We need an outdoor pole-mounted vacuum circuit breaker for 24 kV overhead lines, with a knife disconnector on the same unit, so that a crew on the ground can see that the line is open. Rural utilities have asked for it. Plan on 600 a year, at a works cost of about €4,000.

It has to carry 630 A and take 20 kA for 4 s with a 50 kA peak. Insulation is 95 kV impulse, 220 mm of air everywhere and 31 mm of creepage per kV, because some sites are coastal. It works from -40 to +40 °C, and the enclosure is IP54. The breaker should last 10,000 operations and the disconnector 2,000. Control supply is 220 V DC behind a 6 A breaker, and it must be ready to close again within 8 s. With the supply dead it must still open and close by hand, with a pull of no more than 250 N, and still trip by itself somewhere between 700 and 900 A. Nobody may be able to move the disconnector with the breaker closed, or close the breaker with the disconnector part-way. Crews want to swap the operating mechanism without unbolting the poles.

The existing bracket takes four M12 bolts on 1022 x 160 mm, and the phases are 380 mm apart. Line lugs are 30 mm wide on top (two M10, 30 apart) and 40 mm wide at the rear (two M12, 40 apart); the earth lug is M12. Each terminal sees 500 N along the line and 250 N across. Keep it under 1.25 m wide, 1.1 m high in any position, and 210 kg for the truck's crane. We're an ordinary switchgear firm: presses, sheet metal, machining, welding, coating, resin casting, a test bay, and suppliers for castings, forgings, extrusions, mouldings, ceramics, sintered parts, springs, plating, heat treatment and vacuum brazing.

## Design

**Where the visible gap goes**

The voltage sets the size. 31 mm/kV at 24 kV is 744 mm of creepage on every outdoor insulator, and air gaps must be 220 mm. The pitch of 380 mm is given, so bare metal may take up at most 160 mm between two phases.

I first think of putting the blades on top of the poles. The terminal stud ends 923 mm above the bracket, and 220 mm of air above that is already 1,143 mm, over the height limit. So the disconnector goes behind: hinges on the rear of each pole, jaws on three posts carried by a frame on the rear wall. The blades swing up by 72 degrees.

The mechanism could sit in a cabinet at one end. The unit is 1,080 mm wide without one, which leaves 170 mm for it, and the linkage to the three poles would still need a housing under them. It goes into a box under the poles instead, 984 x 220 mm with its roof at 240.

**Three identical poles**

Each pole is one epoxy casting round the interrupter, the side conductor and a current transformer. Separate outdoor transformers weigh some 20 kg each, and three would use up the mass limit. At 1,800 poles a year a pressure-gelation mould pays, and one mould serves all three phases. It asks for a tapered cavity (105 to 98 mm) and inserts that are held while the resin sets. A 2.5 mm silicone cushion round the ceramic takes up the resin's shrinkage.

The transformer has 160 turns, so 800 A gives 5 A. Its core section is 20 x 50 mm; at 1.7 T and 95 % fill it gives 4.44 x 50 x 160 x 0.00095 x 1.7 = 57 V. That drives overcurrent releases with no battery. Two releases cover three phases: each outer transformer lies across one, the middle one across both.

The current path is copper, but for the copper-chromium contacts in the vacuum, and is silvered at its bolted and sliding joints. The top pad is one of the tightest sections, because the lug fixes its width: 30 x 7 mm before its holes, or 3 A/mm². Each pole has two blades of 35 x 6 mm, one on each side of a 10 mm jaw tongue. A fault current draws them together onto a spacer, which makes their tips grip harder.

**One stroke for three contacts**

I take 2,000 N of contact force for the 50 kA peak, a 12 mm gap and 3 mm of wipe. A crank of 30 mm turning 29 degrees gives 2 x 30 x sin 14.5° = 15 mm, which is both together.

Closing takes about 30 J: 16 J in the three contact springs and 14 J in the opening spring. A direct solenoid must deliver that in some 30 ms, about 1 kW, and it can't close with the supply dead. A spring store needs only a small motor, and can be wound and released by hand. The closing spring pulls 700 to 1,960 N over 36 mm, which is about 48 J. A small gear motor or the hand lever winds it through a ratchet, 15 degrees a tooth.

One drive per pole would simplify the linkage but triple the springs, latches and motors. The cost aim decides for one mechanism: a cam drives the middle crank, and a bar drives the other two.

Closed, the contact springs and the opening spring put 3 x 2,000 N x 29 mm + 775 N x 43.6 mm = 208 N m on the cranks. On the 55 mm roller arm that is 3.8 kN on the latch. As the cam lets go, the roller lands on the latch's prop with an estimated 11 to 13 kN. So prop, rollers and cam are case-hardened steel, the pins are hardened and ground, and the rollers run on full-complement needles. A bought oil buffer brakes the opening stroke.

**Keeping hands and coils from the wrong move**

A 15.8 mm rod, driven by the third crank, stands in the way of a sector on the disconnector shaft. Its tip moves from x = 528 to 503 as the breaker opens, and the sector begins at 506. A second rod, pushed through a yoke by a crank on that shaft, stands before the closing flag while the blades are under way and opens the closing coil's circuit. A sprung lever bars a second closing while the breaker is closed.

**Making 600 a year**

A cast or deep-drawn housing needs large tools for 600 boxes. The box is laser-cut and folded mild steel, 3 and 4 mm thick, welded and powder-coated; the rear wall is a separate piece welded on. The hand levers, the wall shafts and many small outdoor pieces are stainless. The mechanism hangs between two folded 5 mm plates. Flat levers and cheeks are laser-cut, with their bearing holes reamed afterwards; pins and shafts are turned. The top terminal is forged, since its sloping pad and clamp are one piece, and then milled where it makes contact.

The posts are glass-fibre rods with crimped steel fittings under moulded silicone. Both line pulls at once make 559 N. Taken square to a post at its top, the lever to the lower ferrule is 263 mm and the 35 mm rod sees 559 x 263 / 4,209 = 35 MPa. The cross beam is a closed tube, because the line also twists it.

Motor, coils, releases, switches, buffer, socket, needle bearings and composite bushes are bought.

**Order of assembly**

The interrupters are brazed under vacuum and cast in with their transformers; drive rods, springs and links go in from below. The box is welded and coated. The mechanism is built and wired on the bench. The poles are bolted down, then the mechanism is lifted onto two locating pins and eight studs, and the links are pinned. Wall shafts and levers follow, then the disconnector with its blades. Gap and wipe are set on eccentric pins from below before the cover closes.

**What meets the brief**

- Width: met, 1,097 mm with the carrying handle swung out. Height: met, 942 mm closed and 960 mm with the blades up.
- Mass: met by estimate. The pieces add up to about 185 kg, and the data sheet says so. To be weighed.
- Bracket, pitch and lugs: met. Feet drilled 1022 x 160 mm, poles 380 mm apart, top pads 30 mm wide with two 11 mm holes 30 mm apart, rear pads 40 mm wide with two 13.5 mm holes 40 mm apart, earth boss M12.
- Air: met outside the poles, not yet shown inside. Jaw bolts reach 42.8 and 52.5 mm from the phase's middle, which leaves 285 mm between phases. Outside the poles the layout leaves about 280 mm to earth, and as much across the open gap, from the link's lock nut to the line pad. The tightest place is inside the poles, where the air path round the drive rod's sheds is only about 222 mm. The tolerances of rod and foil link must be worked out; if they take more than 2 mm, the sheds must grow. The 95 kV impulse is to be tested.
- Creepage: met. The posts have some 780 mm, and the poles more, against 744 mm. With sheds of 71 and 51 mm, the links that lift the blades would have only 668 mm, or 27.8 mm/kV. So their nine sheds are 83 and 63 mm across: each stands out 6 mm further, which adds about 97 mm. That makes 668 + 97 = 765 mm, or 31.9 mm/kV, and leaves 21 mm for moulding tolerances.
- 630 A and 50 kA: to be tested. 20 kA for 4 s: not met yet. From +40 °C, and with no heat flowing off, copper needs some 260 mm² to stay below the usual 200 °C. The top pad has 30 x 7 = 210 mm², the foil link beside the stem (76 - 28) x 4.8 = 230 mm², the rear pad 40 x 6 = 240 mm² and the M20 stud 245 mm², so all four must grow before release.
- Self-tripping: to be tested. A release needs about 28 V, so the middle transformer must give 56 V of its 57 V. Its error there must be worked out first; the remedy is a larger core section.
- Ready in 8 s: to be timed. A closing leaves 360 - 221 = 139 degrees to wind, or 9.3 teeth, one for each motor turn: 10 turns, so 5.5 s at 110 rpm.
- Supply: met; the motor draws 0.4 A and each coil 1 A, and the auxiliary switch feeds only one coil at a time, so 1.4 A of the 6 A.
- Hand pull: to be tested. 26 N m on a 127 mm lever is 205 N before friction. Pulled straight down at the start of a stroke, its arm is 127 x cos 21.5° = 118 mm, which makes 220 N. If friction takes the last 30 N, the lever must be longer.
- Interlocks: met. Closing with the blades part-way is barred, and so is moving the disconnector with the breaker closed. The rod's middle lies at 189.2 degrees about the shaft, and the rod covers 6.3 degrees to each side. With the blades down, the sector's face at 182 degrees leaves 189.2 - 6.3 - 182 = 0.9 degrees. With them up, a sector that began at 130 degrees would let the shaft turn some 20 degrees. So it begins at 109 degrees, and this second face slants, so that it meets the rod 8.5 degrees ahead of its corner: 109 + 90 - 8.5 - 189.2 = 1.3 degrees.
- Mechanism swap: met; it hangs on eight studs of its own, so the poles stay bolted and sealed, but the rod that bars the closing flag runs through both plates and must be drawn out first.
- Terminal pull, life, IP54 and the cold: to be tested. At -40 °C the acetal cup guides keep about half of their 0.6 mm of play.
- Cost: not costed. One mechanism, one pole mould and a box without dies serve it.

The weakest point is the latch prop: tests must show that it doesn't rebound before the roller lands. The centre of mass lies about over the rear wall, so the unit must stay slung until its feet are bolted. Set down by itself it could fall over backwards, so every unit must leave the works on a transport frame, which isn't in the model yet: a pallet to which its feet are bolted, with a bearer 115 mm high under the rear end of each disconnector arm. That carries it to some 500 mm behind the middle of the box, and the centre of mass lies only some 110 mm behind it. The slings go on before those bolts come out. The board's fuses can be reached only with the mechanism down.

design.py (build123d, millimetres) builds the pieces and their assembly, and ends with product, the parts list, where each made piece names the folder of its shop programs. Its other words: bodies: what moves as one, the first standing still; joins: how the copies of a body hold; joints: a tree, each at 0 in the pose drawn; stops: copies that meet at the end of a range; loops: pins that close a linkage; followers: pushed along until they touch; springs: their two ends; order: each copy with the way it comes from, and how far; show: about six seconds of the product at work; stands: false if it is held, hung or bolted down; mounted: what a wall, door or bench holds; yearly: how many are made in a year; spec: the ratings, loads, sizes and flows of such a product; drives: what moves each axis; tools: tool points with their payload; harnesses: wires and cables with their ends, holds and runs, cut to length; fills: oil, gas, sand, potting or vacuum in a vessel, not drawn. Part 1 of 7:

FILE: design.py
"""Outdoor pole-mounted vacuum circuit breaker, 24 kV 630 A 20 kA, with knife disconnector.

 
Places in the mechanism are (x, z), and their angles count anticlockwise as seen from the front."""
from math import acos, asin, atan2, cos, degrees, radians, sin, sqrt, tan

from build123d import *


def polar(radius, angle):
    return Vector(radius * cos(radians(angle)), radius * sin(radians(angle)))


def heading(way):
    return degrees(atan2(way.Y, way.X))


RATED_KV = 24

# ---- Fits and threads
RUN = 0.06  # play of a running fit, off the shaft
GROUND = 0.02  # play of a ground shaft in needles
TIGHT = 0.03  # interference of a press fit, as H7/s6
COARSE = {2.5: 0.45, 3: 0.5, 4: 0.7, 5: 0.8, 6: 1, 8: 1.25, 10: 1.5, 12: 1.75, 16: 2, 20: 2.5}  # ISO 261 pitches
CLEARANCE = {3: 3.4, 4: 4.5, 6: 6.6, 8: 9, 12: 13.5}  # ISO 273
SUNK_HEAD = 2.24  # ISO 10642, in diameters
TAP_RUNOUT = 3  # pitches that a blind hole is drilled past its thread
DRAFT, FORGE_DRAFT = 0.6, 3
MILLED_R = 3.5  # inside corners of milled outlines
NEEDLES, NEEDLE_L = {10: (14, 1.5, 24, 0.5), 12: (18, 2, 17, 1), 20: (26, 2, 26, 1)}, 12  # ISO 3245 by shaft: outside, needle, count, wall

# ---- Box
PITCH = 380
POLES = (-PITCH, 0, PITCH)
BOX_L, BOX_W, ROOF = 984, 220, 240
HOOD_T, END_T = 3, 4
HOOD_L, WALL, CEILING = BOX_L - 2 * END_T, BOX_W / 2, ROOF - HOOD_T
SKIRT_W, SKIRT_Z, FLARE_LOW, FLARE_HIGH = 228, 38, 58, 80
REAR_SEAM = 220  # the rear wall is butt-welded to the hood here
FEET_L = 1050
FOOT_HOLES = (1022, 160)  # for M12
RIM_W, RIM_T, RIM_Z, COVER_BOLT_D = 15, 6, 48, 6
RIM_X, RIM_Y = (HOOD_L - RIM_W) / 2, SKIRT_W / 2 - HOOD_T - RIM_W / 2
RIM_HOLES = [155 * k for k in range(-3, 4)]
COVER_SCREWS = [(x, s * RIM_Y) for s in (-1, 1) for x in RIM_HOLES] + [(-RIM_X, 0), (RIM_X, 0)]
COVER_L, COVER_W, COVER_T, GASKET_T = HOOD_L - 2, SKIRT_W - 8, 2, 4
GASKET_SPACER = (9, 6.4, 2.5)  # the cover's bolts clamp through these rings, which set the foam's squeeze
COVER_TOP = RIM_Z - GASKET_SPACER[2]
LUG_X, LUG_Y, LUG_W, LUG_T, LUG_EYE = 220, 108, 36, 4, 30
HANDLE_D, HANDLE_W, HANDLE_DROP, HANDLE_BEND, HANDLE_Z, HANDLE_LEAN = 8, 96, 38, 10, 217.5, 25
EYE_D, EYE_BORE, EYE_L, EYE_Y = 15, HANDLE_D + 0.5, 26, 57
HANDLE_X = (BOX_L + EYE_D) / 2
NAMEPLATE, NAMEPLATE_Z = (122, 78, 15), 120  # wide, high, stand-off
POSITION_PLATE, POSITION_AT = (115, 61, 19), Vector(-412, 180)
BRACKET_T, LABEL_T, LABEL_MARGIN, RIVET_HOLE = 1.5, 1, 6.5, 2.5
BOSS_D, BOSS_H, WALL_BUSH_D, WALL_BUSH_IN, WALL_FLANGE_T = 42, 5, 20, 96, 3
BUSH_FLOAT, BUSH_GASKET = 1, (1.2, 1)  # a bush floats so far until its screws are tight; its gasket, free and squeezed
BOSS_BORE, WALL_BUSH_OUT = WALL_BUSH_D + 2 * BUSH_FLOAT, WALL + BOSS_H + BUSH_GASKET[1] + WALL_FLANGE_T
BUSH_SCREW_D, BUSH_SCREWS = 3, [polar(14.5, a) for a in (-40, 140)]
MOTOR_PLUG_D = 50
WALL_SHAFT_D, WALL_COLLAR, SQUARE, LEVER_NUT_D, SEAL_Y = 14, (18, WALL_BUSH_OUT + 2), 10, 10, 112
WALL_GROOVE, LOCK_GROOVE = (12, 1.4), (19, 1.85)  # for DIN 6799 clips, which go on from the side once the shafts are in
SOCKET_AT, SOCKET_RING_D, SOCKET_RING_T, SOCKET_BORE = Vector(386, 171), 80, 5, 40
SOCKET_FLANGE_D, SOCKET_GASKET = 66, (1.2, 1)  # free and squeezed
SOCKET_BACK, SOCKET_PINS = 22, [polar(r, 180 - 360 / n * k) for r, n in ((13, 10), (5, 4)) for k in range(n)]
UNIT_SCREW_D, SOCKET_SCREWS = 4, [polar(34, a) for a in (32, 148, 212, 328)]
RING_HOLE_D, SOCKET_NOTCH_D, RING_HOLES = 3, 6, [polar(36, a) for a in (96, 264)]
VENT_AT, VENT_D = Vector(-129, 124.5), 5
EARTH_Z, EARTH_D, EARTH_H, EARTH_BOLT_D = 120, 30, 20, 12

# ---- Pole (heights above the floor)
BASE_D, BASE_TOP, LOWER_D, WAIST_D, WAIST_TOP = 205, 286, 156, 134, 672
UPPER_D, DOME_D, DOME_TOP, NECK_D, POLE_TOP = 124, 106, 852, 54, 874
LOWER_SHEDS = [(313 + 28.2 * k, 226 if k % 2 else 196) for k in range(8)]  # height of the tip, diameter
UPPER_SHEDS = [(702, 181), (725, 206), (752, 174), (775, 196), (802, 167), (825, 186)]
SHED_TIP, SHED_SLOPE = 4, 12
SIDE_Z, BARREL_Y, BARREL_D, BARREL_FOOT = 591, (71, 168), (175, 163), (112, 515)
BARREL_CONE, GATE_Z, GATE_D, BAND_W, BAND_X = 18, 526, 20, 24, WAIST_D / 2 + 0.5
RIBS_Y, RIB_D, RIB_ROOT_D, SIDE_END = (188, 206, 224, 242), 160, 124, 250
CAVITY_D, CAVITY_TOP = (105, 98), 630
POLE_BOLTS = [(x, y) for y in (-55, 55) for x in (-60, 60)]
LOCATING_D, LOCATING_SLOT = 12.3, 14  # a close hole and a slot across from it square each pole
ROOF_PAD_W, ROOF_PAD_Y = 28, (43, 103)  # they carry the poles' bolts out to the walls
INSERT_D, INSERT_L, INSERT_THREAD = 20, 40, (12, 28)  # a thread is (diameter, length)
INSERT_GROOVE = (0.4, 0.6)  # shares of a cast-in shank's length
BASE_SEAL = (190, 3)  # O-ring
STUD_D, STUD_TOP, CAP_H, STUD_NUT_FLATS, STUD_NUT_H, TERMINAL_H = 20, 923, 9, 35, 12, 18
TOP_PAD_W, TOP_PAD_T, TOP_PAD_HOLE, TOP_PAD_HOLES = 30, 7, 11, (15, 45)  # bar end 30: holes, counted from the end
TERMINAL_D, TOP_PAD_L, TOP_PAD_RISE, TOP_PAD_ROOT = 35, 76, 27, Vector(0, -6, 9.5)
CLAMP_W, CLAMP_L, CLAMP_ROOT, CLAMP_SLIT, CLAMP_BOLT_Y, CLAMP_HOLE = 16, 32, 15.5, 2, 24, 6.6
FORGE_STOCK, TERMINAL_PARTING, TOP_PAD_FACE = 1, 12, 60

# ---- Interrupter and what drives it
ENVELOPE_D, ENVELOPE_BORE, ENVELOPE_Z, LEDGE_Z = 94, 82, (650, 820), 744
ENVELOPE_L, CUSHION_T, SHIELD_T = ENVELOPE_Z[1] - ENVELOPE_Z[0], 2.5, 1
END_CAP_T, END_CAP_RISE, END_CAP_HOLE = 1.5, 8, 32
CONTACT_D, CONTACT_T, CONTACT_Z, SPIGOT_D, SPIGOT_L = 52, 10, 752, 16, 5
SLOT_W, SLOT_START, SLOTS, CONTACT_RECESS = 3, Vector(6.5, 14), 4, (30, 1)
GAP, WIPE = 12, 3
STEM_D, STEM_FLAT, STEM_END_D, STEM_TAPER, STEM_THREAD = 25, 10.5, 17.5, 1 / 5, (12, 30)
BELLOWS_D, BELLOWS_BORE, BELLOWS_Z, BELLOWS_L = 46, 34, ENVELOPE_Z[0] - END_CAP_RISE, 60
STEM_COLLAR, GUIDE_Z = BELLOWS_Z + BELLOWS_L + END_CAP_T, BELLOWS_Z - END_CAP_T
GUIDE_T, GUIDE_L, GUIDE_FLANGE_D, GUIDE_FLAT, GUIDE_STUDS = 3, 23, 54, 21, [polar(21.5, 30 + 120 * k) for k in range(3)]
# Middle lines (r, z) of the sheet pieces, from the axis outward
END_CAP_LINE = [(END_CAP_HOLE / 2, END_CAP_RISE + END_CAP_T / 2), (30, END_CAP_RISE + END_CAP_T / 2), (38, END_CAP_T / 2), (ENVELOPE_D / 2, END_CAP_T / 2)]
END_SHIELD_LINE = [(24, END_CAP_RISE - SHIELD_T / 2), (29, END_CAP_RISE - SHIELD_T / 2), (36, -2), (36, -14)]
ARC_SHIELD_LINE = [(30, -32), (35, -32), (35, -5), (40, 0), (40, 46)]
BELLOWS_SHIELD_LINE = [(STEM_D / 2, END_CAP_T / 2), (27, END_CAP_T / 2), (27, -24)]
SIDE_D, SIDE_START, SIDE_FLAT_Z, SIDE_FLAT_END, SIDE_THREAD = 28, 23, 583, 46, (12, 28)
FOIL_SCREW_D, FOIL_SCREW_Y = 10, 34
FOILS, FOIL_T, FOIL_W, FOIL_Z, STEM_CLAMP_H, STEM_CLAMP_EARS = 48, 0.1, 58, 533, 10, (88, 14)
FOIL_BOW, FOIL_BEND, FOIL_LEGS, PACK_T = -37, 15, -20, FOILS * FOIL_T
FOIL_FOOT, FOIL_HEAD = [(FOIL_W / 2, 18, 12)], [(38, -8, 6), (38, 16, 10), (14, 45, 3)]  # half outlines of the two legs
STEM_CLAMP_Z = FOIL_Z + PACK_T
STEM_END, STEM_SHOULDER, STEM_FLAT_END = STEM_CLAMP_Z + 1, STEM_CLAMP_Z + STEM_CLAMP_H + 1, STEM_COLLAR - 20
CORE_D, CORE_BORE, CORE_W, CORE_Y, WINDING_T = 124, 84, 50, 96, 6  # the core gives 57 V, and a release takes 28 V as it picks up
CT_AMPS, CT_WIRE, CORE_STRIP, SHIELD_Y = (800, 5), 1.8, 0.3, CORE_Y - WINDING_T - 4
CT_SHIELD_D, CT_SHIELD_L, TAIL_W = CORE_BORE - 2 * WINDING_T - 8, CORE_W + 2 * (CORE_Y - SHIELD_Y), 6
SPIDER_HUB_D, SPIDER_R, SPIDER_W, SPIDER_T, SPIDER_TONGUE = 40, 44, 8, 6, 8
LEAD_D, LEAD_Y, LEAD_Z, LEAD_BEND = 5, 66, (226, 531), 15
LEAD_TUBE, LEAD_TUBE_Z = (8, 5.5), (LEAD_Z[0] + 2, LEAD_Z[1] - LEAD_BEND)
ROD_D, ROD_HEAD_D, ROD_Z, COLLAR_D, COLLAR_H, ROD_HEX, ROD_HEX_H = 40, 48, (318, 524), 35, 6, 30, 10
SOCKET_SHANK, STUD_SHANK, ROD_SOCKET_THREAD, ROD_STUD_L = (26, 36), (22, 30), (12, 25), 32
ROD_FOOT, ROD_TOP = ROD_Z[0] - ROD_HEX_H, ROD_Z[1] + COLLAR_H
ROD_SHEDS = [(350 + 24 * k, 62 if k % 2 else 76) for k in range(7)]
CUP_D, CUP_BORE, CUP_Z, WRIST_Z, PLUNGER_TOP = 50, 41, (208, ROD_FOOT), 224, 242
CUP_HOLE, CUP_SLOT_W, CUP_SLOT_Z = 12.5, 10.2, (WRIST_Z - WIPE + 0.1, WRIST_Z + GAP + 1)
PLUNGER_FOOT, PLUNGER_FORK, PLUNGER_FORK_W = -12, 11, 12.4  # counted from the wrist pin
CUP_GUIDE_D, CUP_GUIDE_Z, CUP_FLANGE_D, CUP_GUIDE_SCREWS, WRIST_L = 56, (-10, 15), 88, [(-37, 0), (37, 0)], 48
CUP_SCREW_D, WRIST_STEP = 3, (WRIST_L + PLUNGER_FORK_W) / 2
CUP_GUIDE_BORE = 50.4  # of its 0.6 of play, the acetal leaves 0.3 at -40 C

# ---- Springs: outside diameter, wire, fitted length, free length, active coils. Hooks count to the middle of their wire
CONTACT_SPRING = (40, 7, 60, 74.7, 5)  # 2000 N closed
CLOSING_SPRING = (42.5, 7.5, 258.5, 231, 21.5)  # pulls 700 to 1960 N
OPENING_SPRING = (32, 5, 248, 185, 26.25)  # pulls 500 to 775 N
LATCH_SPRING = (12.5, 1.8, 76, 61, 22)  # pulls 60 to 120 N; a second one returns the opening lever
PROP_SPRING = (8, 1.1, 54, 46, 29)  # pulls 12 to 34 N
TRIP_SPRING = (8, 0.7, 44, 30, 22)  # pulls 4 to 6 N
RETURN_SPRING = (8, 1, 64, 51, 37)  # pulls 10 to 35 N
PAWL_SPRING = (6.5, 0.6, 34, 26, 23)  # pulls 2 to 5 N; two more return the closing half shaft and the lock-out lever
JAW_SPRING = (18, 2.8, 24, 31.5, 4)  # 290 N

# ---- Levers and pointer
POINTER_AT, POINTER_Y, POINTER_L, POINTER_T, POINTER_ANGLE = Vector(-420, 113), -138, 70, 2, 60
POINTER_THREAD, POINTER_JOURNAL_D = (5, 11), 10
OPEN_AT, OPEN_Y, OPEN_L, OPEN_ANGLE, OPEN_STROKE = Vector(-152, 148), -155, 157, 15, 22
CAM_AT, CLOSE_Y, CLOSE_L, CLOSE_ANGLE, CLOSE_STROKE = Vector(53, 162), -132, 127, 21.5, 35
LEVER_W, LEVER_T, RING_D, RING_BORE, JOGGLE = 30, 3, 58, 41, 6
LEVER_HUB_D, LEVER_HUB_L = 22, 8  # behind each lever
TAG_L, TAG_W, TAG_BACK, TAG_RIVETS = 44, 28, 51, [(-18, 0), (18, 0)]

# ---- Mechanism
CHASSIS_L, CHASSIS_T, CHASSIS_IN, CHASSIS_Z, CHASSIS_EDGE = 910, 5, 30, 86, 72
HANGER_STUD_D, HANGER_HOLE, HANGER_Y = 8, 11, 53
HANGER_STUDS = [x + u for x in POLES[::2] for u in (-32, 32)]  # the chassis hangs on them, close beside the outer poles' roof pads
LOCATOR_D, LOCATOR_L, LOCATOR_SPIGOT, LOCATOR_Y, LOCATOR_HOLE, LOCATOR_SLOT = 10, 10, (8, 2), -60, 10.2, 14  # two pins in the roof place it, by a hole and a slot
CHASSIS_OUT, CHASSIS_THREAD = CHASSIS_IN + CHASSIS_T, (8, 14)
CRANK_BUSH_D, SMALL_BUSH_D, SMALL_FLANGE, HOUSING_D, HOUSING_FLANGE = 18, 12, (18, 1), 32, (38, 2)
BOND_SCREW_D, STRIP_SCREW_D, CUTOFF_SCREW_D = 5, 2.5, 3
ROD_ARM, BAR_ARM, ROLLER_ARM, ROLLER_ANGLE, SWING, OVERLIFT = 30, 45, 55, 8, 29, 1.35
CRANKS = [Vector(x + ROD_ARM, 110) for x in POLES]
ROD_PIN, BAR_PIN, ROLLER_PIN = polar(ROD_ARM, 180 - SWING / 2), polar(BAR_ARM, 270 - SWING / 2), polar(ROLLER_ARM, ROLLER_ANGLE)
PUSH_LINK = Vector(0, WRIST_Z) - CRANKS[1] - ROD_PIN
PIN_D, WRIST_BUSH_D, ROLLER_D, PLATE_T, CHEEK_IN = 10, 12, 24, 6, 7
CHEEK_OUT = CHEEK_IN + PLATE_T
ECCENTRIC, ECCENTRIC_D, ADJUSTER_D, ADJUSTER_SQUARE, ADJUSTER_NUT_D, ADJUSTER_Y = 1.5, 14, 18, 13, 8, (-26, 22)
ADJUSTER_PIN = ROD_PIN + Vector(ECCENTRIC, 0)
CRANK_SHAFT_D, JOURNAL_D, COUPLING_Y, COUPLING_TANG_Y, TANG_T, END_PLAY = 22, 16, (43, 53), (60, 70), 10, 0.7
BAR_H, BAR_T, BAR_TRAVEL = 24, 12, -2 * BAR_PIN.X
FORK_PIN, FORK_PIN_D, FORK_PIN_L, FORK_Y, AUX_SQUARE = Vector(-BAR_TRAVEL / 2, -27), 8, 24, -9, 7
AUX_SQUARE_END, AUX_SCREWS = PLATE_T - FORK_Y + 1.5, [Vector(-10, -10), Vector(10, 10)]
BUFFER_AT, BUFFER_BLOCK_L, BUFFER_SUNK, BUFFER_STROKE, BUFFER_BOLTS = Vector(-156, 100), 36, 9, 12.5, (8, 28)
BUFFER_BLOCK_H, BUFFER_D, BUFFER_PITCH = 25, 14, 1.5
HOOK_AT, HOOK_NECK_D, HOOK_NECK_W, HOOK_POST_D, HOOK_SEAT, HOOK_SPIGOT = Vector(108, 100), 10, 8, 14, -7, (8, 16)
OPENING_ANCHOR = HOOK_AT + Vector(OPENING_SPRING[2] - OPENING_SPRING[1] - HOOK_NECK_D, 0)
CAMSHAFT_D, CAMSHAFT_SQUARE, SQUARE_CORNER, PILOT_HOLE, KEY, KEY_L, KEY_Y = 20, 14, 1.5, (8, 12), 6, 32, 10
CAM_HUB_D, CAM_HUB_L = 30, CHASSIS_IN - HOUSING_FLANGE[1] - BAR_T / 2 - 0.1
KEY_FLOOR, KEY_TOP = CAMSHAFT_D / 2 - 3.5, CAMSHAFT_D / 2 + 2.8  # DIN 6885
# The cam's flank closes the gap and its ramp gives the wipe. It is clear of the open roller after 163 degrees, before the spring is spent at 169
CAM_BASE, CAM_KNEE, CAM_LIFT, CAM_KNEE_R, CAM_START, CAM_TOP, CAM_NOSE = 15.6, 36, 43.5, 12, -52, 88, 94
SPRING_PIN, SPRING_CRANK_Y, CLOSING_Y = polar(18, 170), (42, 50), 72.5  # charged, it is 10 degrees past dead centre
CAM_TURN = 221  # a closing throws the camshaft about so far; the breaker can trip on whichever tooth the holding pawl catches
SHEAVE_AT, CLOSING_PULL = CAM_AT + SPRING_PIN.rotate(Axis.Z, -CAM_TURN), 4.5
SPRING_PIN_D, SHEAVE_PIN_D, SHEAVE_NECK_D, SHEAVE_D = 20, 12, 21.5, 27
SHEAVE_Y, SHEAVE_CLIP_Y = CLOSING_Y - NEEDLE_L / 2, CLOSING_Y + NEEDLE_L / 2 + 2.6
CLOSING_ANCHOR = SHEAVE_AT + polar(CLOSING_SPRING[2] - CLOSING_SPRING[1] - (SHEAVE_NECK_D + HOOK_NECK_D) / 2, CLOSING_PULL)
HALF_D, HALF_TURN, HALF_PASS, HALF_FRONT, HALF_THREAD = 10, 25, 0.6, -67, (6, 10)
CLOSE_HALF_AT, TRIP_HALF_AT, LATCH_AT = CAM_AT + Vector(52, 0), Vector(-212, 165), Vector(-301.5, 178)
TRIP_HALF_ANGLE = heading(TRIP_HALF_AT - LATCH_AT) - HALF_TURN
LATCH_T, LATCH_BORE, LATCH_HEEL, LATCH_SWING, LATCH_RESET, LATCH_POST = 10, 14, -33, 20, 0.8, polar(42, -15)
LATCH_SLEEVE_D, LATCH_SLEEVE_L = 18, CHASSIS_IN - LATCH_T / 2 - 0.2  # one on each side of the latch
LATCH_WINDOW_D, LATCH_WINDOWS = 12, [polar(80, -22), polar(63, -23)]  # they lighten it
LATCH_BUSH_D, PROP_L, PROP_W, PROP_BOSS, PROP_SLOT, PROP_TAIL, PROP_SWING, PROP_POST = LATCH_BORE + 2, 30, 22, 7, (LATCH_T + 0.4, 17), 15, 34, Vector(1, -22)
PROP_AT, PROP_STOP_D, PROP_STOP = CRANKS[0] + ROLLER_PIN + Vector(0, ROLLER_D / 2 + PROP_L), 6, Vector(18, -7).rotate(Axis.Z, PROP_TAIL)
CLOSE_FLAT_Y, TRIP_FLAT_L, TRIP_FLAT_R = (SPRING_CRANK_Y[0] - 1, SPRING_CRANK_Y[1]), 20, 5  # the trip flat runs out in that radius at both ends
LATCH_STOP = LATCH_AT + polar(72, LATCH_HEEL - LATCH_RESET) + polar(8, LATCH_HEEL - LATCH_RESET - 90)
SPACER_D, ANCHOR_D = 16, 22
SPACERS = [LATCH_STOP, Vector(-440, 170), Vector(-85, 205), Vector(200, 205), Vector(440, 170), OPENING_ANCHOR]
TEETH, RATCHET_R, RATCHET_ROOT, RATCHET_Y, RATCHET_HUB, LAST_TOOTH = 24, 40, 33.5, (-59.5, -77.5), 30, 139
RATCHET_PIN_D, RATCHET_PIN_Y, TOOTH_LAND, TOOTH_ROOT_R, IDLE_R = 6, -45.5, 1.5, 1.6, 35.5
ROCKER_Y, ARM_Y = -53, -80  # rear faces of the rocker and of the levers' arms
CAMSHAFT_END = RATCHET_Y[1] + 1  # the wall holds the closing shaft 2.5 or more clear of camshaft and ratchet
INNER_SPRINGS_Y, OUTER_SPRING_Y, MIDDLE_SPRINGS_Y, PROP_SPRING_Y, LOCKOUT_SPRING_Y = -48.5, -90.5, -16, -22, -15.5
PAWL_CIRCLE, PAWL_REACH, PAWL_EAR, PAWL_BORE, PAWL_PLAY, PAWL_WASHER_T = 52, 35, 14, 8, 0.3, 1.6
PAWL_STUD_L, PAWL_COLLAR, PAWL_FLATS = 12.5, (16, 8), (13, 2)
PAWL_ANGLES, PAWL_LIFTS, PAWL_PULLS = (195, 210.5, 133), (1.4, 1.8, 0), (-90, -90, -115)  # motor, hand, holding
PAWLS = [CAM_AT + polar(PAWL_CIRCLE, a) for a in PAWL_ANGLES]
PAWLS_Y = (ROCKER_Y - PLATE_T - PAWL_PLAY, ARM_Y + PAWL_WASHER_T + PLATE_T + PAWL_PLAY, ROCKER_Y - PLATE_T - PAWL_PLAY)
MOTOR_AT, MOTOR_THROW, MOTOR_ROLLER_D, MOTOR_CRANK_Y = Vector(-38, 120), 17, 19, (-37, -52)
MOTOR_CRANK_T, MOTOR_SHAFT_D, SET_SCREW_D, ROLLER_SCREW = MOTOR_CRANK_Y[0] - MOTOR_CRANK_Y[1], 8, 5, (8, 6)  # the last: shoulder and thread
MOTOR_SCREWS = [polar(16, 45 + 90 * k) for k in range(4)]
ROCKER_SWING = 2 * degrees(asin(MOTOR_THROW / (MOTOR_AT - CAM_AT).length))
ROCKER_ANGLE = heading(MOTOR_AT - CAM_AT) + ROCKER_SWING / 2
MOTOR_ROLLER_AT, ROCKER_POST = MOTOR_AT + polar(MOTOR_THROW, ROCKER_ANGLE + 90), polar(46, 295)
FLAG_L, FLAG_W, FLAG_T, FLAG_POST, FLAG_SQUARE, COIL_ARM = 31, 8, 4, 16, 7, 26
FLAG_Y, FLAG_TONGUE, FLAG_SWING, CLOSE_OFFSET = HALF_FRONT + FLAG_T, (18, 42), 32, 10
FINGER_D, ROCKER_L, ROCKER_EDGE = 10, 122, (74, -MOTOR_ROLLER_D / 2)
CLOSE_FINGER = (CLOSE_HALF_AT + Vector(22, (FLAG_W + FINGER_D) / 2) - CAM_AT).rotate(Axis.Z, CLOSE_STROKE)
OPEN_FINGER = (TRIP_HALF_AT + Vector(22, -(FLAG_W + FINGER_D) / 2) - OPEN_AT).rotate(Axis.Z, OPEN_STROKE)
LEVER_STOP, LEVER_STOP_L = polar(60, -10), 54
COIL_L, COIL_W, COIL_H, COIL_AXIS, COIL_STROKE, COIL_EARS = 50, 36, 31, 16.8, 12, [(-14, 23), (14, -23)]
CLOSE_COIL_AT, TRIP_COIL_AT = CLOSE_HALF_AT + Vector(30 + CLOSE_OFFSET, -COIL_ARM), TRIP_HALF_AT + Vector(30, COIL_ARM)
FRONT_COIL_SCREWS = [at + Vector(*ear) for at in (CLOSE_COIL_AT, TRIP_COIL_AT) for ear in COIL_EARS]
# The releases face each other across the trip half shaft. Each runs up over 7 of its stroke, and turns the shaft with the last 5, where its air gap is short
RELEASE_L, RELEASE_W, RELEASE_H, RELEASE_AXIS, RELEASE_TAB_TIP, RELEASE_TABS = 66, 60, 50, 27, -39, [(-22, 19), (-22, 35)]
RELEASE_EARS = [Vector(x, y) for x in (-22, 22) for y in (-35, 35)]
RELEASE_Y, RELEASE_PIN, RELEASE_RUN_UP, RELEASE_OFFSET = CHASSIS_OUT + RELEASE_AXIS, (4, 32), 7, Vector(44, 13)
RELEASES = [TRIP_HALF_AT + RELEASE_OFFSET, TRIP_HALF_AT - RELEASE_OFFSET]
REAR_COIL_SCREWS = [at + ear for at in RELEASES for ear in RELEASE_EARS]
CUTOFF_R, CUTOFF_LOW, CUTOFF_AT, CUTOFF_HOLES = 30, 28.1, CAM_AT + Vector(-6.3, 38.85), [Vector(-11.1, 5.15), Vector(11.1, -5.15)]
BLOCKER_AT, BLOCKER_D, BLOCKER_NOSE_D, BLOCKER_CONE_Y, CLOSE_TONGUE = CLOSE_HALF_AT + Vector(CLOSE_OFFSET - 4.5, -43), 12, 8, (26, 29.5), (-CHASSIS_OUT - 7, 45)
SWITCH_L, SWITCH_H, SWITCH_T, BLOCKING_SWITCH_AT = 27.8, 15.9, 10.3, BLOCKER_AT + Vector(6.3, 14.7)
REAR_SWITCH_SCREWS = [CUTOFF_AT + Vector(at.X, -at.Y) for at in CUTOFF_HOLES] + [BLOCKING_SWITCH_AT + at for at in CUTOFF_HOLES]
# The lock-out: unless the breaker is open, a lever's nose stands before a tooth on the closing half shaft, and stops it after 5 of the 15 degrees that free the catch
LOCKOUT_R, LOCKOUT_LAND, LOCKOUT_TOOTH, LOCKOUT_FREE, LOCKOUT_NOSE, LOCKOUT_LIFT = 20, 16, -55, 5, 22, 17
LOCKOUT_FACE, LOCKOUT_HUB_D, LOCKOUT_CAM_T, LOCKOUT_T, LOCKOUT_BORE = LOCKOUT_TOOTH - LOCKOUT_FREE, 20, 8, 5, 8.1
LOCKOUT_AT = CLOSE_HALF_AT + polar((LOCKOUT_R + LOCKOUT_LAND) / 2, LOCKOUT_FACE) + polar(LOCKOUT_NOSE, LOCKOUT_FACE - 90)
LOCKOUT_TAIL, LOCKOUT_POST, LOCKOUT_CAM_Y, LOCKOUT_Y = polar(24, 155), polar(14, -10), -24.8, -23.1
LOCKOUT_PIN_D, LOCKOUT_PIN_ANGLE, LIFTER_D, LIFTER_Y = 3, 50, 8, -28
# The same cam opens the motor's circuit while the half shaft is turned, so that a lever which is held down can't recharge and reclose
MOTOR_LOBE_LOW, MOTOR_LOBE_ANGLE, MOTOR_LOBE_RAMP = 18, 140, (4, 16)
MOTOR_SWITCH_TURN = MOTOR_LOBE_ANGLE + 90
MOTOR_SWITCH_AT = CLOSE_HALF_AT + polar(MOTOR_LOBE_LOW, MOTOR_LOBE_ANGLE) - Vector(6.3, 10.75).rotate(Axis.Z, MOTOR_SWITCH_TURN)
MOTOR_SWITCH_SCREWS = [MOTOR_SWITCH_AT + at.rotate(Axis.Z, MOTOR_SWITCH_TURN) for at in CUTOFF_HOLES]
POST_D, POST_L, POST_NECK, POST_GROOVE, POST_HEAD_D = 4, 21.5, 2.5, (3.2, 0.95), 5
# Small springs: sizes, the moving hook, the way to the fixed hook, and y
HOOKS = [(PAWL_SPRING, at + polar(PAWL_EAR, a + lift), a + pull, y) for at, a, lift, pull, y in zip(PAWLS, PAWL_ANGLES, PAWL_LIFTS, PAWL_PULLS, (INNER_SPRINGS_Y, OUTER_SPRING_Y, INNER_SPRINGS_Y))]
HOOKS += [(PAWL_SPRING, CLOSE_HALF_AT + polar(FLAG_POST, HALF_TURN), 120, INNER_SPRINGS_Y), (TRIP_SPRING, TRIP_HALF_AT + polar(FLAG_POST, -HALF_TURN), 235, INNER_SPRINGS_Y),
          (RETURN_SPRING, CAM_AT + ROCKER_POST, -28, INNER_SPRINGS_Y), (LATCH_SPRING, LATCH_AT + LATCH_POST, 265, MIDDLE_SPRINGS_Y),
          (RETURN_SPRING, CAM_AT + CLOSE_FINGER, 175, MIDDLE_SPRINGS_Y), (LATCH_SPRING, OPEN_AT + OPEN_FINGER, 222, MIDDLE_SPRINGS_Y), (PROP_SPRING, PROP_AT + PROP_POST, 180, PROP_SPRING_Y),
          (PAWL_SPRING, LOCKOUT_AT + LOCKOUT_POST, 33, LOCKOUT_SPRING_Y)]
ANCHORS = [at + polar(fitted - wire - POST_GROOVE[0], way) for (_, wire, fitted, *_), at, way, _ in HOOKS]

# ---- Wiring
BOARD_AT, BOARD_TURN, BOARD_W, BOARD_H, BOARD_T, BOARD_SCREW_D, STANDOFF_H = Vector(255, 175), -90, 90, 72, 1.6, 3, 8
BOARD_HOLES = [Vector(sx * (BOARD_W / 2 - 5), sy * (BOARD_H / 2 - 5)) for sx in (-1, 1) for sy in (-1, 1)]
BOARD_SCREWS = [BOARD_AT + at.rotate(Axis.Z, BOARD_TURN) for at in BOARD_HOLES]
FUSE_Y, FUSE_POLES, FUSE_SPAN, FUSE_HOLE = 17.8, ((3, 180), (6, 0)), 22.5, 2.7  # each holder begins over a pole of the lower block, and points outward
BOARD_Y, BLOCK_PITCH, BLOCK_ROW, INLETS, OUTLETS = -CHASSIS_OUT - STANDOFF_H, 7.5, 29, 6, 8  # its two terminal blocks
STRIP_AT, STRIP_POLES, STRIP_PITCH, STRIP_H, STRIP_BODY, STRIP_POCKET = Vector(348, 147), 12, 5.08, 12, (72, 24, 21), (61.4, 8, 15.4)
CT_TERMINAL_AT, ENTRIES, ENTRY_PITCH, ENTRY_H, CT_TERMINAL_W = Vector(270, 106), 8, 8, 6.5, 24
STRIP_SCREWS, BOND_AT = [Vector(-40, 0), Vector(40, 0)], Vector(325, 116)
TAB_W, COIL_TABS, COIL_TAB_TIP, AUX_TABS, AUX_TAB_TIP = 4.8, (-8, 8), COIL_H + 6, [(x, z) for z in (8, 18, 28) for x in (-7, 7)], 22  # DIN 46244
MOTOR_TABS, MOTOR_TAB_TIP, FEED_TABS, CONTACT_TABS, SWITCH_TAB_L = (-14, 14), -123, (0, -9), (4.5, -1.5), 8
SWITCH_LEADS = [(x, -SWITCH_H / 2 - 1, SWITCH_T - 3) for x in (-8, -4)]
LUG_L, LUG_H, SCREEN_STUD_Z, SOCKET_STUD_AT = 17.8, 2.6, 160, Vector(382, 105)
GROMMET_D, TRIP_WAY, BOARD_WAY, STRIP_WAY, TRUNK_WAY, RELEASE_WAY = 22, Vector(-116, 212), Vector(165, 212), Vector(336, 205), Vector(195, 135), Vector(-262, 208)
FRONT_GROMMETS, REAR_GROMMETS = [TRIP_WAY, BOARD_WAY, STRIP_WAY], [RELEASE_WAY, TRIP_WAY, TRUNK_WAY]
# A cable tie goes round the bridge between two holes in a plate: its place, and the heading and y of its bundle
TIE_HOLE_D, TIE_PITCH = 6, 14
FRONT_TIES = {"closing tie": (Vector(204, 124), 80, -38), "board tie": (Vector(184, 172), -60, -26), "trip tie": (Vector(-146, 215), 0, -38)}
REAR_TIES = {"cutoff tie": (Vector(115, 205), 0, 27), "blocking tie": (Vector(145, 168), 90, 28), "strip tie": (Vector(280, 198), 10, 24), "CT tie": (Vector(222, 133), 15, 41),
             "riser tie": (Vector(-100, 155), 90, 41), "release tie": (Vector(-150, 125), 0, 39), "latch tie": (Vector(-212, 205), 0, 24), "axle tie": (Vector(-310, 201), 10, 26),
             "auxiliary tie": (Vector(-378, 178), 0, 26)}
FRONT_TIE_HOLES, REAR_TIE_HOLES = [[at + polar(TIE_PITCH / 2, way + side) for at, way, _ in ties.values() for side in (-90, 90)] for ties in (FRONT_TIES, REAR_TIES)]
# P-clips: bore, reach of the screw, and its size
SWITCH_CLIP, TRUNK_CLIP, LEAD_CLIP, LOOM_CLIP, SOCKET_CLIP, BRAID_CLIP = (5, 11.5, 5), (15, 14.5, 5), (5, 12.5, 6), (6, 13, 6), (13, 15, 6), (7, 13.5, 6)
CLIP_T, CLIP_LINING = 1.6, 2.3
TRUNK_Y, TRUNK_Z, LOOM_Z, LOOM_DROP, SOCKET_CLIP_AT = CHASSIS_OUT + TRUNK_CLIP[0] / 2 + CLIP_LINING, 82, 212, 335, Vector(422, 112)
SWITCH_CLIPS, TRUNK_CLIPS = [Vector(x, 224) for x in (90, 135)], [Vector(x, TRUNK_Z) for x in (150, 50, -65)]
SWITCH_CLIP_SCREWS, TRUNK_CLIP_SCREWS = [at - Vector(0, SWITCH_CLIP[1]) for at in SWITCH_CLIPS], [at + Vector(0, TRUNK_CLIP[1]) for at in TRUNK_CLIPS]
LEAD_CLIPS, LOOM_CLIPS, DROP_CLIPS = (-330, -200, -70), (70, 180, 290), (170, 120)  # along the rear wall, and down it

# ---- Disconnector. Places are (y, z); S runs down along the blades and N up along the posts
LEAN = 20
ARM_X, ARM_T, ARM_FLANGE, ARM_Z, ARM_N, ARM_S = 490, 4, 44, (115, 232), 356, 475
ARM_BOLT_X, ARM_BOLT_Z, ARM_FOOT_T, STUD_HOLE, STUD_PAD = 463, (143, 204), 8, 12.2, (50, 6)  # the last: wide and thick
ARM_BOLTS = [(s * ARM_BOLT_X, z) for s in (-1, 1) for z in ARM_BOLT_Z]
BEAM_W, BEAM_H, BEAM_T, BEAM_END, BEAM_BEVEL, SPANNER_HOLE = 50, 40, 4, ARM_X - 1.5 * ARM_T, 5.7, 22  # a closed tube, for the line twists it
POST_S, POST_N, POST_H, POST_BOLTS = 450, ARM_N - ARM_T, 312, [(-15, 0), (15, 0)]
POST_SHEDS = [(40.5 + 40.3 * k, 113 if k % 2 else 143) for k in range(7)]
FITTING_D, FITTING_T, FERRULE_D, FERRULE_H, FITTING_FLOOR, FITTING_THREAD, POST_CORE_D = 55, 9, 44, 55, 25, (8, 17), 35
BLADE_W, BLADE_T, BLADE_S, BLADE_N, TONGUE_T = 35, 6, (60, 472), 696, 10
BLADE_OUT, BLADE_HOLE, BLADE_SPACER = TONGUE_T / 2 + BLADE_T, 8.1, (12, 8.1, TONGUE_T - 1)
MIDDLE_S, MIDDLE_SPACER, MIDDLE_SPIGOT = 280, (12, TONGUE_T - 0.2), (6, BLADE_T - 0.5)
FOOT_T, BRAZE_GAP, SEAT_T = 8, 0.1, 2.5
DISC_SPRING = (16, 8.2, 0.9, 1)  # DIN 2093 A16: outside, bore, thickness, and fitted height, which is 1.25 free; a nested pair gives 1950 N
HINGE_S, HINGE_N, LINK_S, JAW_BOLT_S = 85, 703, 181, 415
LINE_PAD_W, PAD_T, PAD_HOLE, PAD_HOLES = 40, 6, 13.5, (20, 60)  # bar end 40: holes, counted from the end
LINE_PAD_L, JAW_W, JAW_H = 104, 36, 40
JAW_SECTION = [(s * x, z) for s in (1, -1) for x, z in [(TONGUE_T / 2, -PAD_T), (TONGUE_T / 2, JAW_H - 7), (TONGUE_T / 2 - 2, JAW_H)][::s]]
TIP_W, TIP_S, TIP_N, TIP_NOTCH, TIP_T, TIP_HOLE = 44, (403, 481), (682, 729), (432, 711), 3, BLADE_SPACER[0] + 0.2
TIP_TONGUES = (BLADE_SPACER[2], BLADE_SPACER[2] - 0.6)  # the open blades close in toward their tips
SHAFT_AT, SHAFT_D, THROW, THROW_ANGLE, SHAFT_TURN = Vector(335, 170), 25, 80, -34, 90
HUB_D, HUB_L, HUB_PIN_D, THROW_T, STOP_X, STOP_L = 40, 24, 8, 8, -456, 56
YOKE_T, YOKE_W, YOKE_THROW, YOKE_ANGLE, YOKE_THREAD = 12, 22, 50, 180 - SHAFT_TURN / 2, (8, 36)
YOKE_PIN, YOKE_CRANK_X = SHAFT_AT + polar(YOKE_THROW, YOKE_ANGLE), BLOCKER_AT.X + 2 * BLADE_OUT - (YOKE_T + THROW_T) / 2
HUBS_X = (*POLES, STOP_X, YOKE_CRANK_X)
HUB_PINS = [x + (THROW_T + HUB_L) / 2 for x in HUBS_X]
SLEEVE_BORE, SLEEVE_L, FRAME_BUSH_L, FRAME_FLANGE = SHAFT_D + 3, 16, 21.5, (35, 1.5)
BRAID_BOLT_D, BRAID_ARM, BRAID_SEAT = 6, 38, Vector(-295, -BEAM_W / 2, -15)  # on the stop arm and on the beam
BRAID_CLIP_AT, BRAID_BARREL, BRAID_BORE, BRAID_H = BRAID_SEAT - Vector(55, 0, 0), 18, 5.5, 4.3
ANGLED_LUG, STRAIGHT_LUG = (14, 45), (10, 0)  # palm and angle; the first leads the braid clear of the left arm's flanges
STOP_R, STOP_ANGLE, STOP_PLATE_BACK = 12, -40.5, 55
STOP_HORN = [(0, 32), (STOP_L - 8, STOP_R), (STOP_L + 2, STOP_R)]  # along and across the stop arm
SECTOR_X, SECTOR_T, SECTOR_R, SECTOR_ANGLES = 506, 5, 79, (109, 182)  # at each end of the blades' travel, one of its faces stands close beside the rod
DISC_X, DISC_T, DISC_D, DISC_CIRCLE, DISC_HOLES, DISC_HOLE_D, DISC_HUB_D, DISC_COLLAR = 549, 6, 95, 80, 16, 8, 35, (39, 8)
SET_COLLAR, SET_COLLAR_X = (40, SHAFT_D, 16), -ARM_X - 1.6  # DIN 705 A: it takes up the width of the welded frame
SHAFT_ENDS, SHAFT_HOLE = (SET_COLLAR_X - SET_COLLAR[2] - 4.4, DISC_X + DISC_T - 1), (6, 12)
LOCK_AT, LOCK_D, LOCK_END = Vector(264, 158.5), 16, 528
LOCK_GUIDE_D, LOCK_BUSH_D, LOCK_BUSH_L = 25, 18, 25  # the rod runs in two polymer bushes
LOCK_PIN, LOCK_LEVER_Y, LOCK_SLOT = polar(49.5, 90 - SWING / 2), 181, (12, 8.5)
LOCK_COLLAR_D, LOCK_SQUARE, LOCK_LEVER_T, LOCK_PIN_D, LOCK_SEAL_Y = 30, 12, 10, 16, WALL + SLEEVE_L / 2
LOCK_COLLAR_Y = WALL + SLEEVE_L + FRAME_FLANGE[1] + 0.1
LOCK_CLIP_Y = LOCK_COLLAR_Y - FRAME_BUSH_L - 0.3
LOCK_SLOT_Z = (CRANKS[2] + LOCK_PIN).X - LOCK_END
LINK_SHEDS = [(98 + 33.1 * k, 63 if k % 2 else 83) for k in range(9)]  # counted from the lower pin

LINK_BODY, LINK_FERRULE_D, LINK_FERRULE_L, LINK_CORE_D, LINK_GRIP = (26, 395), 25, 56, 14, 28
LINK_PIN_D, LINK_THREAD, EYE_BAR, EYE_SHANK, EYE_FLATS, EYE_END = 8, (10, 18), 14, 15, 14, 9
CLEVIS_END, CLEVIS_FLATS, CLEVIS_FORK, CLEVIS_FORK_W = -11, 12, LINK_BODY[0] - 1, THROW_T + 0.5  # counted from the lower pin


def sloped(s, n):
    """(y, z) of a place given along the blades and along the posts."""
    return Vector(s, n).rotate(Axis.Z, -LEAN)


HINGE_AT, LINK_HEAD, LINK_FOOT = sloped(HINGE_S, HINGE_N), sloped(LINK_S, BLADE_N), SHAFT_AT + polar(THROW, THROW_ANGLE)
LINK_L = (LINK_HEAD - LINK_FOOT).length
EYE_Z = LINK_L - LINK_BODY[1]
BRACKET_EYE, BRACKET_Z = HINGE_AT - Vector(SIDE_END, SIDE_Z), (16, 42)
BLADE_HOLES = [(0, 0), *[(s - HINGE_S, BLADE_N - HINGE_N) for s in (LINK_S, JAW_BOLT_S)]]
MIDDLE_HOLE = (MIDDLE_S - HINGE_S, BLADE_N - HINGE_N)

# ---- Sketching
UP = (Align.CENTER, Align.CENTER, Align.MIN)
DOWN = (Align.CENTER, Align.CENTER, Align.MAX)


def outline(*corners):
    """A face through corners (x, y) or (x, y, radius)."""
    corners = [(*c, 0)[:3] for c in corners]
    points = [Vector(x, y) for x, y, _ in corners]
    ends, edges = [], []
    for k, (p, (_, _, radius)) in enumerate(zip(points, corners)):
        back, on = (points[k - 1] - p).normalized(), (points[(k + 1) % len(points)] - p).normalized()
        half = radians(back.get_angle(on)) / 2
        reach = radius / tan(half)
        ends.append((p + back * reach, p + (back + on).normalized() * (radius / sin(half) - radius) if radius else None, p + on * reach))
    for (start, middle, end), (following, _, _) in zip(ends, ends[1:] + ends[:1]):
        if middle is not None:
            edges.append(Edge.make_three_point_arc(start, middle, end))
        if (following - end).length > 1e-5:
            edges.append(Edge.make_line(end, following))
    face = Face(Wire(edges))
    return face if face.normal_at().Z > 0 else -face


def profile(*corners):
    """The half section (r, z) of a round piece."""
    return Plane.XZ * outline(*corners)


def steps(start, *lengths, bore=0, edge=0.5):
    """The half section of a shaft from z = start, each length as (diameter, z of its end), with both ends chamfered."""
    corners, z = [], start
    for d, end in lengths:
        corners += [(d / 2, z), (d / 2, end)]
        z = end
    (first, _), (last, _), way = corners[0], corners[-1], 1 if z > start else -1
    if edge:
        corners = [(first - edge, start), (first, start + way * edge), *corners[1:-1], (last, z - way * edge), (last - edge, z)]
    return profile((bore / 2, start), *corners, (bore / 2, z))


def sides(middle, t, r):
    """The left and right faces of sheet t that follows a middle line, bent to the inside radius r."""
    points = [Vector(*p) for p in middle]
    ways = [(b - a).normalized() for a, b in zip(points, points[1:])]
    left, right = [], []
    for p, a, b in zip(points, ways[:1] + ways, ways + ways[-1:]):
        across, turn = Vector(-a.Y - b.Y, a.X + b.X) * (t / 2 / (1 + a.dot(b))), a.cross(b).Z
        radii = (0, 0) if abs(turn) < 1e-9 else (r, r + t) if turn > 0 else (r + t, r)
        left.append(((p + across).X, (p + across).Y, radii[0]))
        right.append(((p - across).X, (p - across).Y, radii[1]))
    return left, right


def bent(middle, t, r):
    """The section of bent sheet."""
    left, right = sides(middle, t, r)
    return outline(*left, *right[::-1])


def arm(a, ra, b, rb):
    """Two circles and the tangents between them."""
    a, b = Vector(*a), Vector(*b)
    way = heading(b - a)
    side = 90 - degrees(asin((ra - rb) / (b - a).length))
    rim = [a + polar(ra, way + side), a + polar(ra, way + 180), a + polar(ra, way - side), b + polar(rb, way - side), b + polar(rb, way), b + polar(rb, way + side)]
    return Face(Wire([Edge.make_three_point_arc(*rim[:3]), Edge.make_line(*rim[2:4]), Edge.make_three_point_arc(*rim[3:]), Edge.make_line(rim[5], rim[0])]))


def sector(radius, start, end):
    rim = [polar(radius, a) for a in (start, (start + end) / 2, end)]
    return Face(Wire([Edge.make_line((0, 0), rim[0]), Edge.make_three_point_arc(*rim), Edge.make_line(rim[2], (0, 0))]))


def stop_slot(pin, stroke, d, wide):
    """An arc slot about the origin, whose ends stop a pin d at its place and a stroke further on."""
    short = degrees((wide - d - 0.2) / 2 / pin.length)
    with BuildSketch() as slot:
        SlotArc(Edge.make_three_point_arc(*[pin.rotate(Axis.Z, a) for a in (short, stroke / 2, stroke - short)]), wide)
    return slot.sketch


def shed(z, d, below, above, tip=SHED_TIP, slope=SHED_SLOPE, root=3):
    """The corners of one shed, going up, between the core diameters below and above it."""
    r, nose = d / 2, 0.45 * tip
    return [(below / 2, z - tip / 2 - (r - below / 2) * tan(radians(2)), root), (r, z - tip / 2, nose), (r, z + tip / 2, nose), (above / 2, z + tip / 2 + (r - above / 2) * tan(radians(slope)), root)]


# ---- Features, for use inside BuildPart
def drill(d, *places):
    """Through holes along z."""
    with Locations(*[Vector(*p) for p in places]):
        Hole(d / 2)


def sink(d, depth, way, *places):
    """Holes of a given depth, from places along way."""
    with Locations(*[Plane(Vector(*p), z_dir=way) for p in places]):
        Cylinder(d / 2, depth, align=UP, mode=Mode.SUBTRACT)


def tap_drill(d):
    return round(d - COARSE[d], 1 if d > 3 else 2)


def drill_point(d):
    return 0.3 * d


def blind_drill(d, depth, way, *places):
    """Holes that end in the drill's point."""
    sink(d, depth, way, *places)
    with Locations(*[Plane(Vector(*p), z_dir=way).offset(depth) for p in places]):
        Cone(d / 2, 0, drill_point(d), align=UP, mode=Mode.SUBTRACT)


def blind_tap(d, depth, way, *places):
    sink(d, depth, way, *places)
    blind_drill(tap_drill(d), depth + TAP_RUNOUT * COARSE[d], way, *places)


def countersink(d, *places):
    with Locations(*places):
        CounterSinkHole(CLEARANCE[d] / 2, SUNK_HEAD * d / 2, counter_sink_angle=90)


def inside_corners(plan):
    """The corners of a sketch that have metal more than halfway round them."""
    return [corner for corner in plan.vertices() if sum(plan.face().is_inside(Vector(corner) + polar(0.1, a)) for a in range(5, 360, 10)) > 19]


def cross_drill(d, z, angle=0):
    """A hole across the z axis."""
    with Locations(Plane((0, 0, z), z_dir=polar(1, angle))):
        Hole(d / 2)


def flats(across, start, end, count=4, angle=0):
    """Flats milled on a shaft: two, a square or a hexagon."""
    with Locations((0, 0, (start + end) / 2)), PolarLocations(across / 2 + 10, count, angle):
        Box(20, 60, abs(end - start), mode=Mode.SUBTRACT)


def square_hole(across, angle=0):
    Box(across, across, 200, rotation=(0, 0, angle), mode=Mode.SUBTRACT)


def keyed_bore():
    """Bore and DIN 6885 keyway for the camshaft."""
    drill(CAMSHAFT_D, (0, 0))
    Box(KEY_TOP, KEY, 200, align=(Align.MIN, Align.CENTER, Align.CENTER), mode=Mode.SUBTRACT)


def label_rivets(size):
    return [(sx * (size[0] / 2 - LABEL_MARGIN), sy * (size[1] / 2 - 4)) for sx in (-1, 1) for sy in (-1, 1)]


# ---- Placing
def xyz(at, y=0):
    return [at.X, y, at.Y]


def fore(at, y, turn=0):
    """At (x, z) and y, with the piece's z toward the front."""
    return Pos(*xyz(at, y)) * Rot(90, 0, 0) * Rot(0, 0, turn)


def aft(at, y, turn=0):
    """At (x, z) and y, with the piece's z toward the rear."""
    return fore(at, y, turn) * Rot(180, 0, 0)


def right(x, at, turn=0):
    """At x and (y, z), with the piece's z toward the right."""
    return Pos(x, at.X, at.Y) * Plane.YZ.location * Rot(0, 0, turn)


def left(x, at, turn=0):
    """At x and (y, z), with the piece's z toward the left."""
    return right(x, at, turn) * Rot(180, 0, 0)


def leaning(x, s, n):
    """With the piece's y along the blades and its z along the posts."""
    return Rot(-LEAN, 0, 0) * Pos(x, s, n)


FLIP = Rot(180, 0, 0)
SPIDER_SEATS = [Pos(0, 0, CORE_Y - WINDING_T), Pos(0, 0, CORE_Y + CORE_W + WINDING_T) * Rot(0, 180, 0)]  # along the barrel
RELEASE_SEATS = [aft(at, CHASSIS_OUT, turn) for at, turn in zip(RELEASES, (0, 180))]
COIL_SEATS = [fore(at, -CHASSIS_OUT) for at in (CLOSE_COIL_AT, TRIP_COIL_AT)]
MOTOR_SEAT, AUX_SEAT, SOCKET_SEAT = fore(MOTOR_AT, -CHASSIS_IN), fore(POINTER_AT, CHASSIS_IN), fore(SOCKET_AT, -WALL - SOCKET_RING_T)
CUTOFF_SEAT, BLOCKING_SEAT, MOTOR_SWITCH_SEAT = aft(CUTOFF_AT, CHASSIS_IN - SWITCH_T), fore(BLOCKING_SWITCH_AT, CHASSIS_IN, 180), fore(MOTOR_SWITCH_AT, SWITCH_T - CHASSIS_IN, MOTOR_SWITCH_TURN)
STRIP_SEAT, CT_TERMINAL_SEAT, BOND_SEAT = fore(STRIP_AT, -CHASSIS_OUT), aft(CT_TERMINAL_AT, CHASSIS_OUT), aft(BOND_AT, CHASSIS_OUT, 90)
SCREEN_STUDS, SOCKET_STUD = [fore(Vector(x, SCREEN_STUD_Z), WALL - HOOD_T, 90) for x in POLES], aft(SOCKET_STUD_AT, HOOD_T - WALL, 90)
CLIPS = {
    "Switch clip": (SWITCH_CLIP, [aft(at, -CHASSIS_IN, -90) for at in SWITCH_CLIPS]),
    "Trunk clip": (TRUNK_CLIP, [aft(at, CHASSIS_OUT, 90) for at in TRUNK_CLIPS]),
    "Lead clip": (LEAD_CLIP, [fore(Vector(x, LOOM_Z), WALL - HOOD_T, -90) for x in LEAD_CLIPS]),
    "Loom clip": (LOOM_CLIP, [fore(Vector(x, LOOM_Z), WALL - HOOD_T, -90) for x in LOOM_CLIPS] + [fore(Vector(LOOM_DROP, z), WALL - HOOD_T) for z in DROP_CLIPS]),
    "Socket clip": (SOCKET_CLIP, [aft(SOCKET_CLIP_AT, HOOD_T - WALL)]),
    "Braid clip": (BRAID_CLIP, [leaning(0, POST_S, POST_N) * Pos(BRAID_CLIP_AT) * Rot(90, 0, -90)]),
}
BRAID_ENDS = [right(STOP_X + THROW_T / 2, SHAFT_AT, STOP_ANGLE) * Pos(BRAID_ARM, 0), leaning(0, POST_S, POST_N) * Pos(BRAID_SEAT) * Rot(90, 0, 180)]


# ---- Box
def box_side(s):
    """The middle line (y, z) of the front (-1) or rear (1) skirt, from its edge up to the wall."""
    wall, skirt = s * (WALL - HOOD_T / 2), s * (SKIRT_W - HOOD_T) / 2
    return [(skirt, SKIRT_Z), (skirt, FLARE_LOW), (wall, FLARE_HIGH)]


def make_hood():
    wall, top = WALL - HOOD_T / 2, ROOF - HOOD_T / 2
    with BuildPart() as hood:
        extrude(Plane.YZ * bent([*box_side(-1), (-wall, top), (wall, top), (wall, REAR_SEAM)], HOOD_T, HOOD_T), HOOD_L / 2, both=True)
        drill(CUP_GUIDE_D, *[(x, 0) for x in POLES])
        drill(CLEARANCE[12], *[(x + u, v) for x in POLES for u, v in POLE_BOLTS[1:3]])
        drill(LOCATING_D, *[(x + u, v) for x in POLES for u, v in POLE_BOLTS[:1]])
        with BuildSketch(Plane.XY.offset(CEILING)), Locations(*[(x + u, v) for x in POLES for u, v in POLE_BOLTS[3:]]):
            SlotOverall(LOCATING_SLOT, LOCATING_D, rotation=heading(Vector(POLE_BOLTS[3])))
        extrude(amount=HOOD_T, mode=Mode.SUBTRACT)
        drill(12, *[(x, LEAD_Y) for x in POLES])
        drill(LOCATOR_SPIGOT[0], *[(x, LOCATOR_Y) for x in POLES[::2]])
        drill(CUP_SCREW_D, *[(x + u, v) for x in POLES for u, v in CUP_GUIDE_SCREWS])
        sink(BOSS_BORE + 0.5, HOOD_T, (0, 1, 0), *[xyz(at, -WALL) for at in (POINTER_AT, OPEN_AT, CAM_AT)])
        sink(SOCKET_BORE, HOOD_T, (0, 1, 0), xyz(SOCKET_AT, -WALL))
        sink(VENT_D, HOOD_T, (0, 1, 0), xyz(VENT_AT, -WALL))
    return hood.part
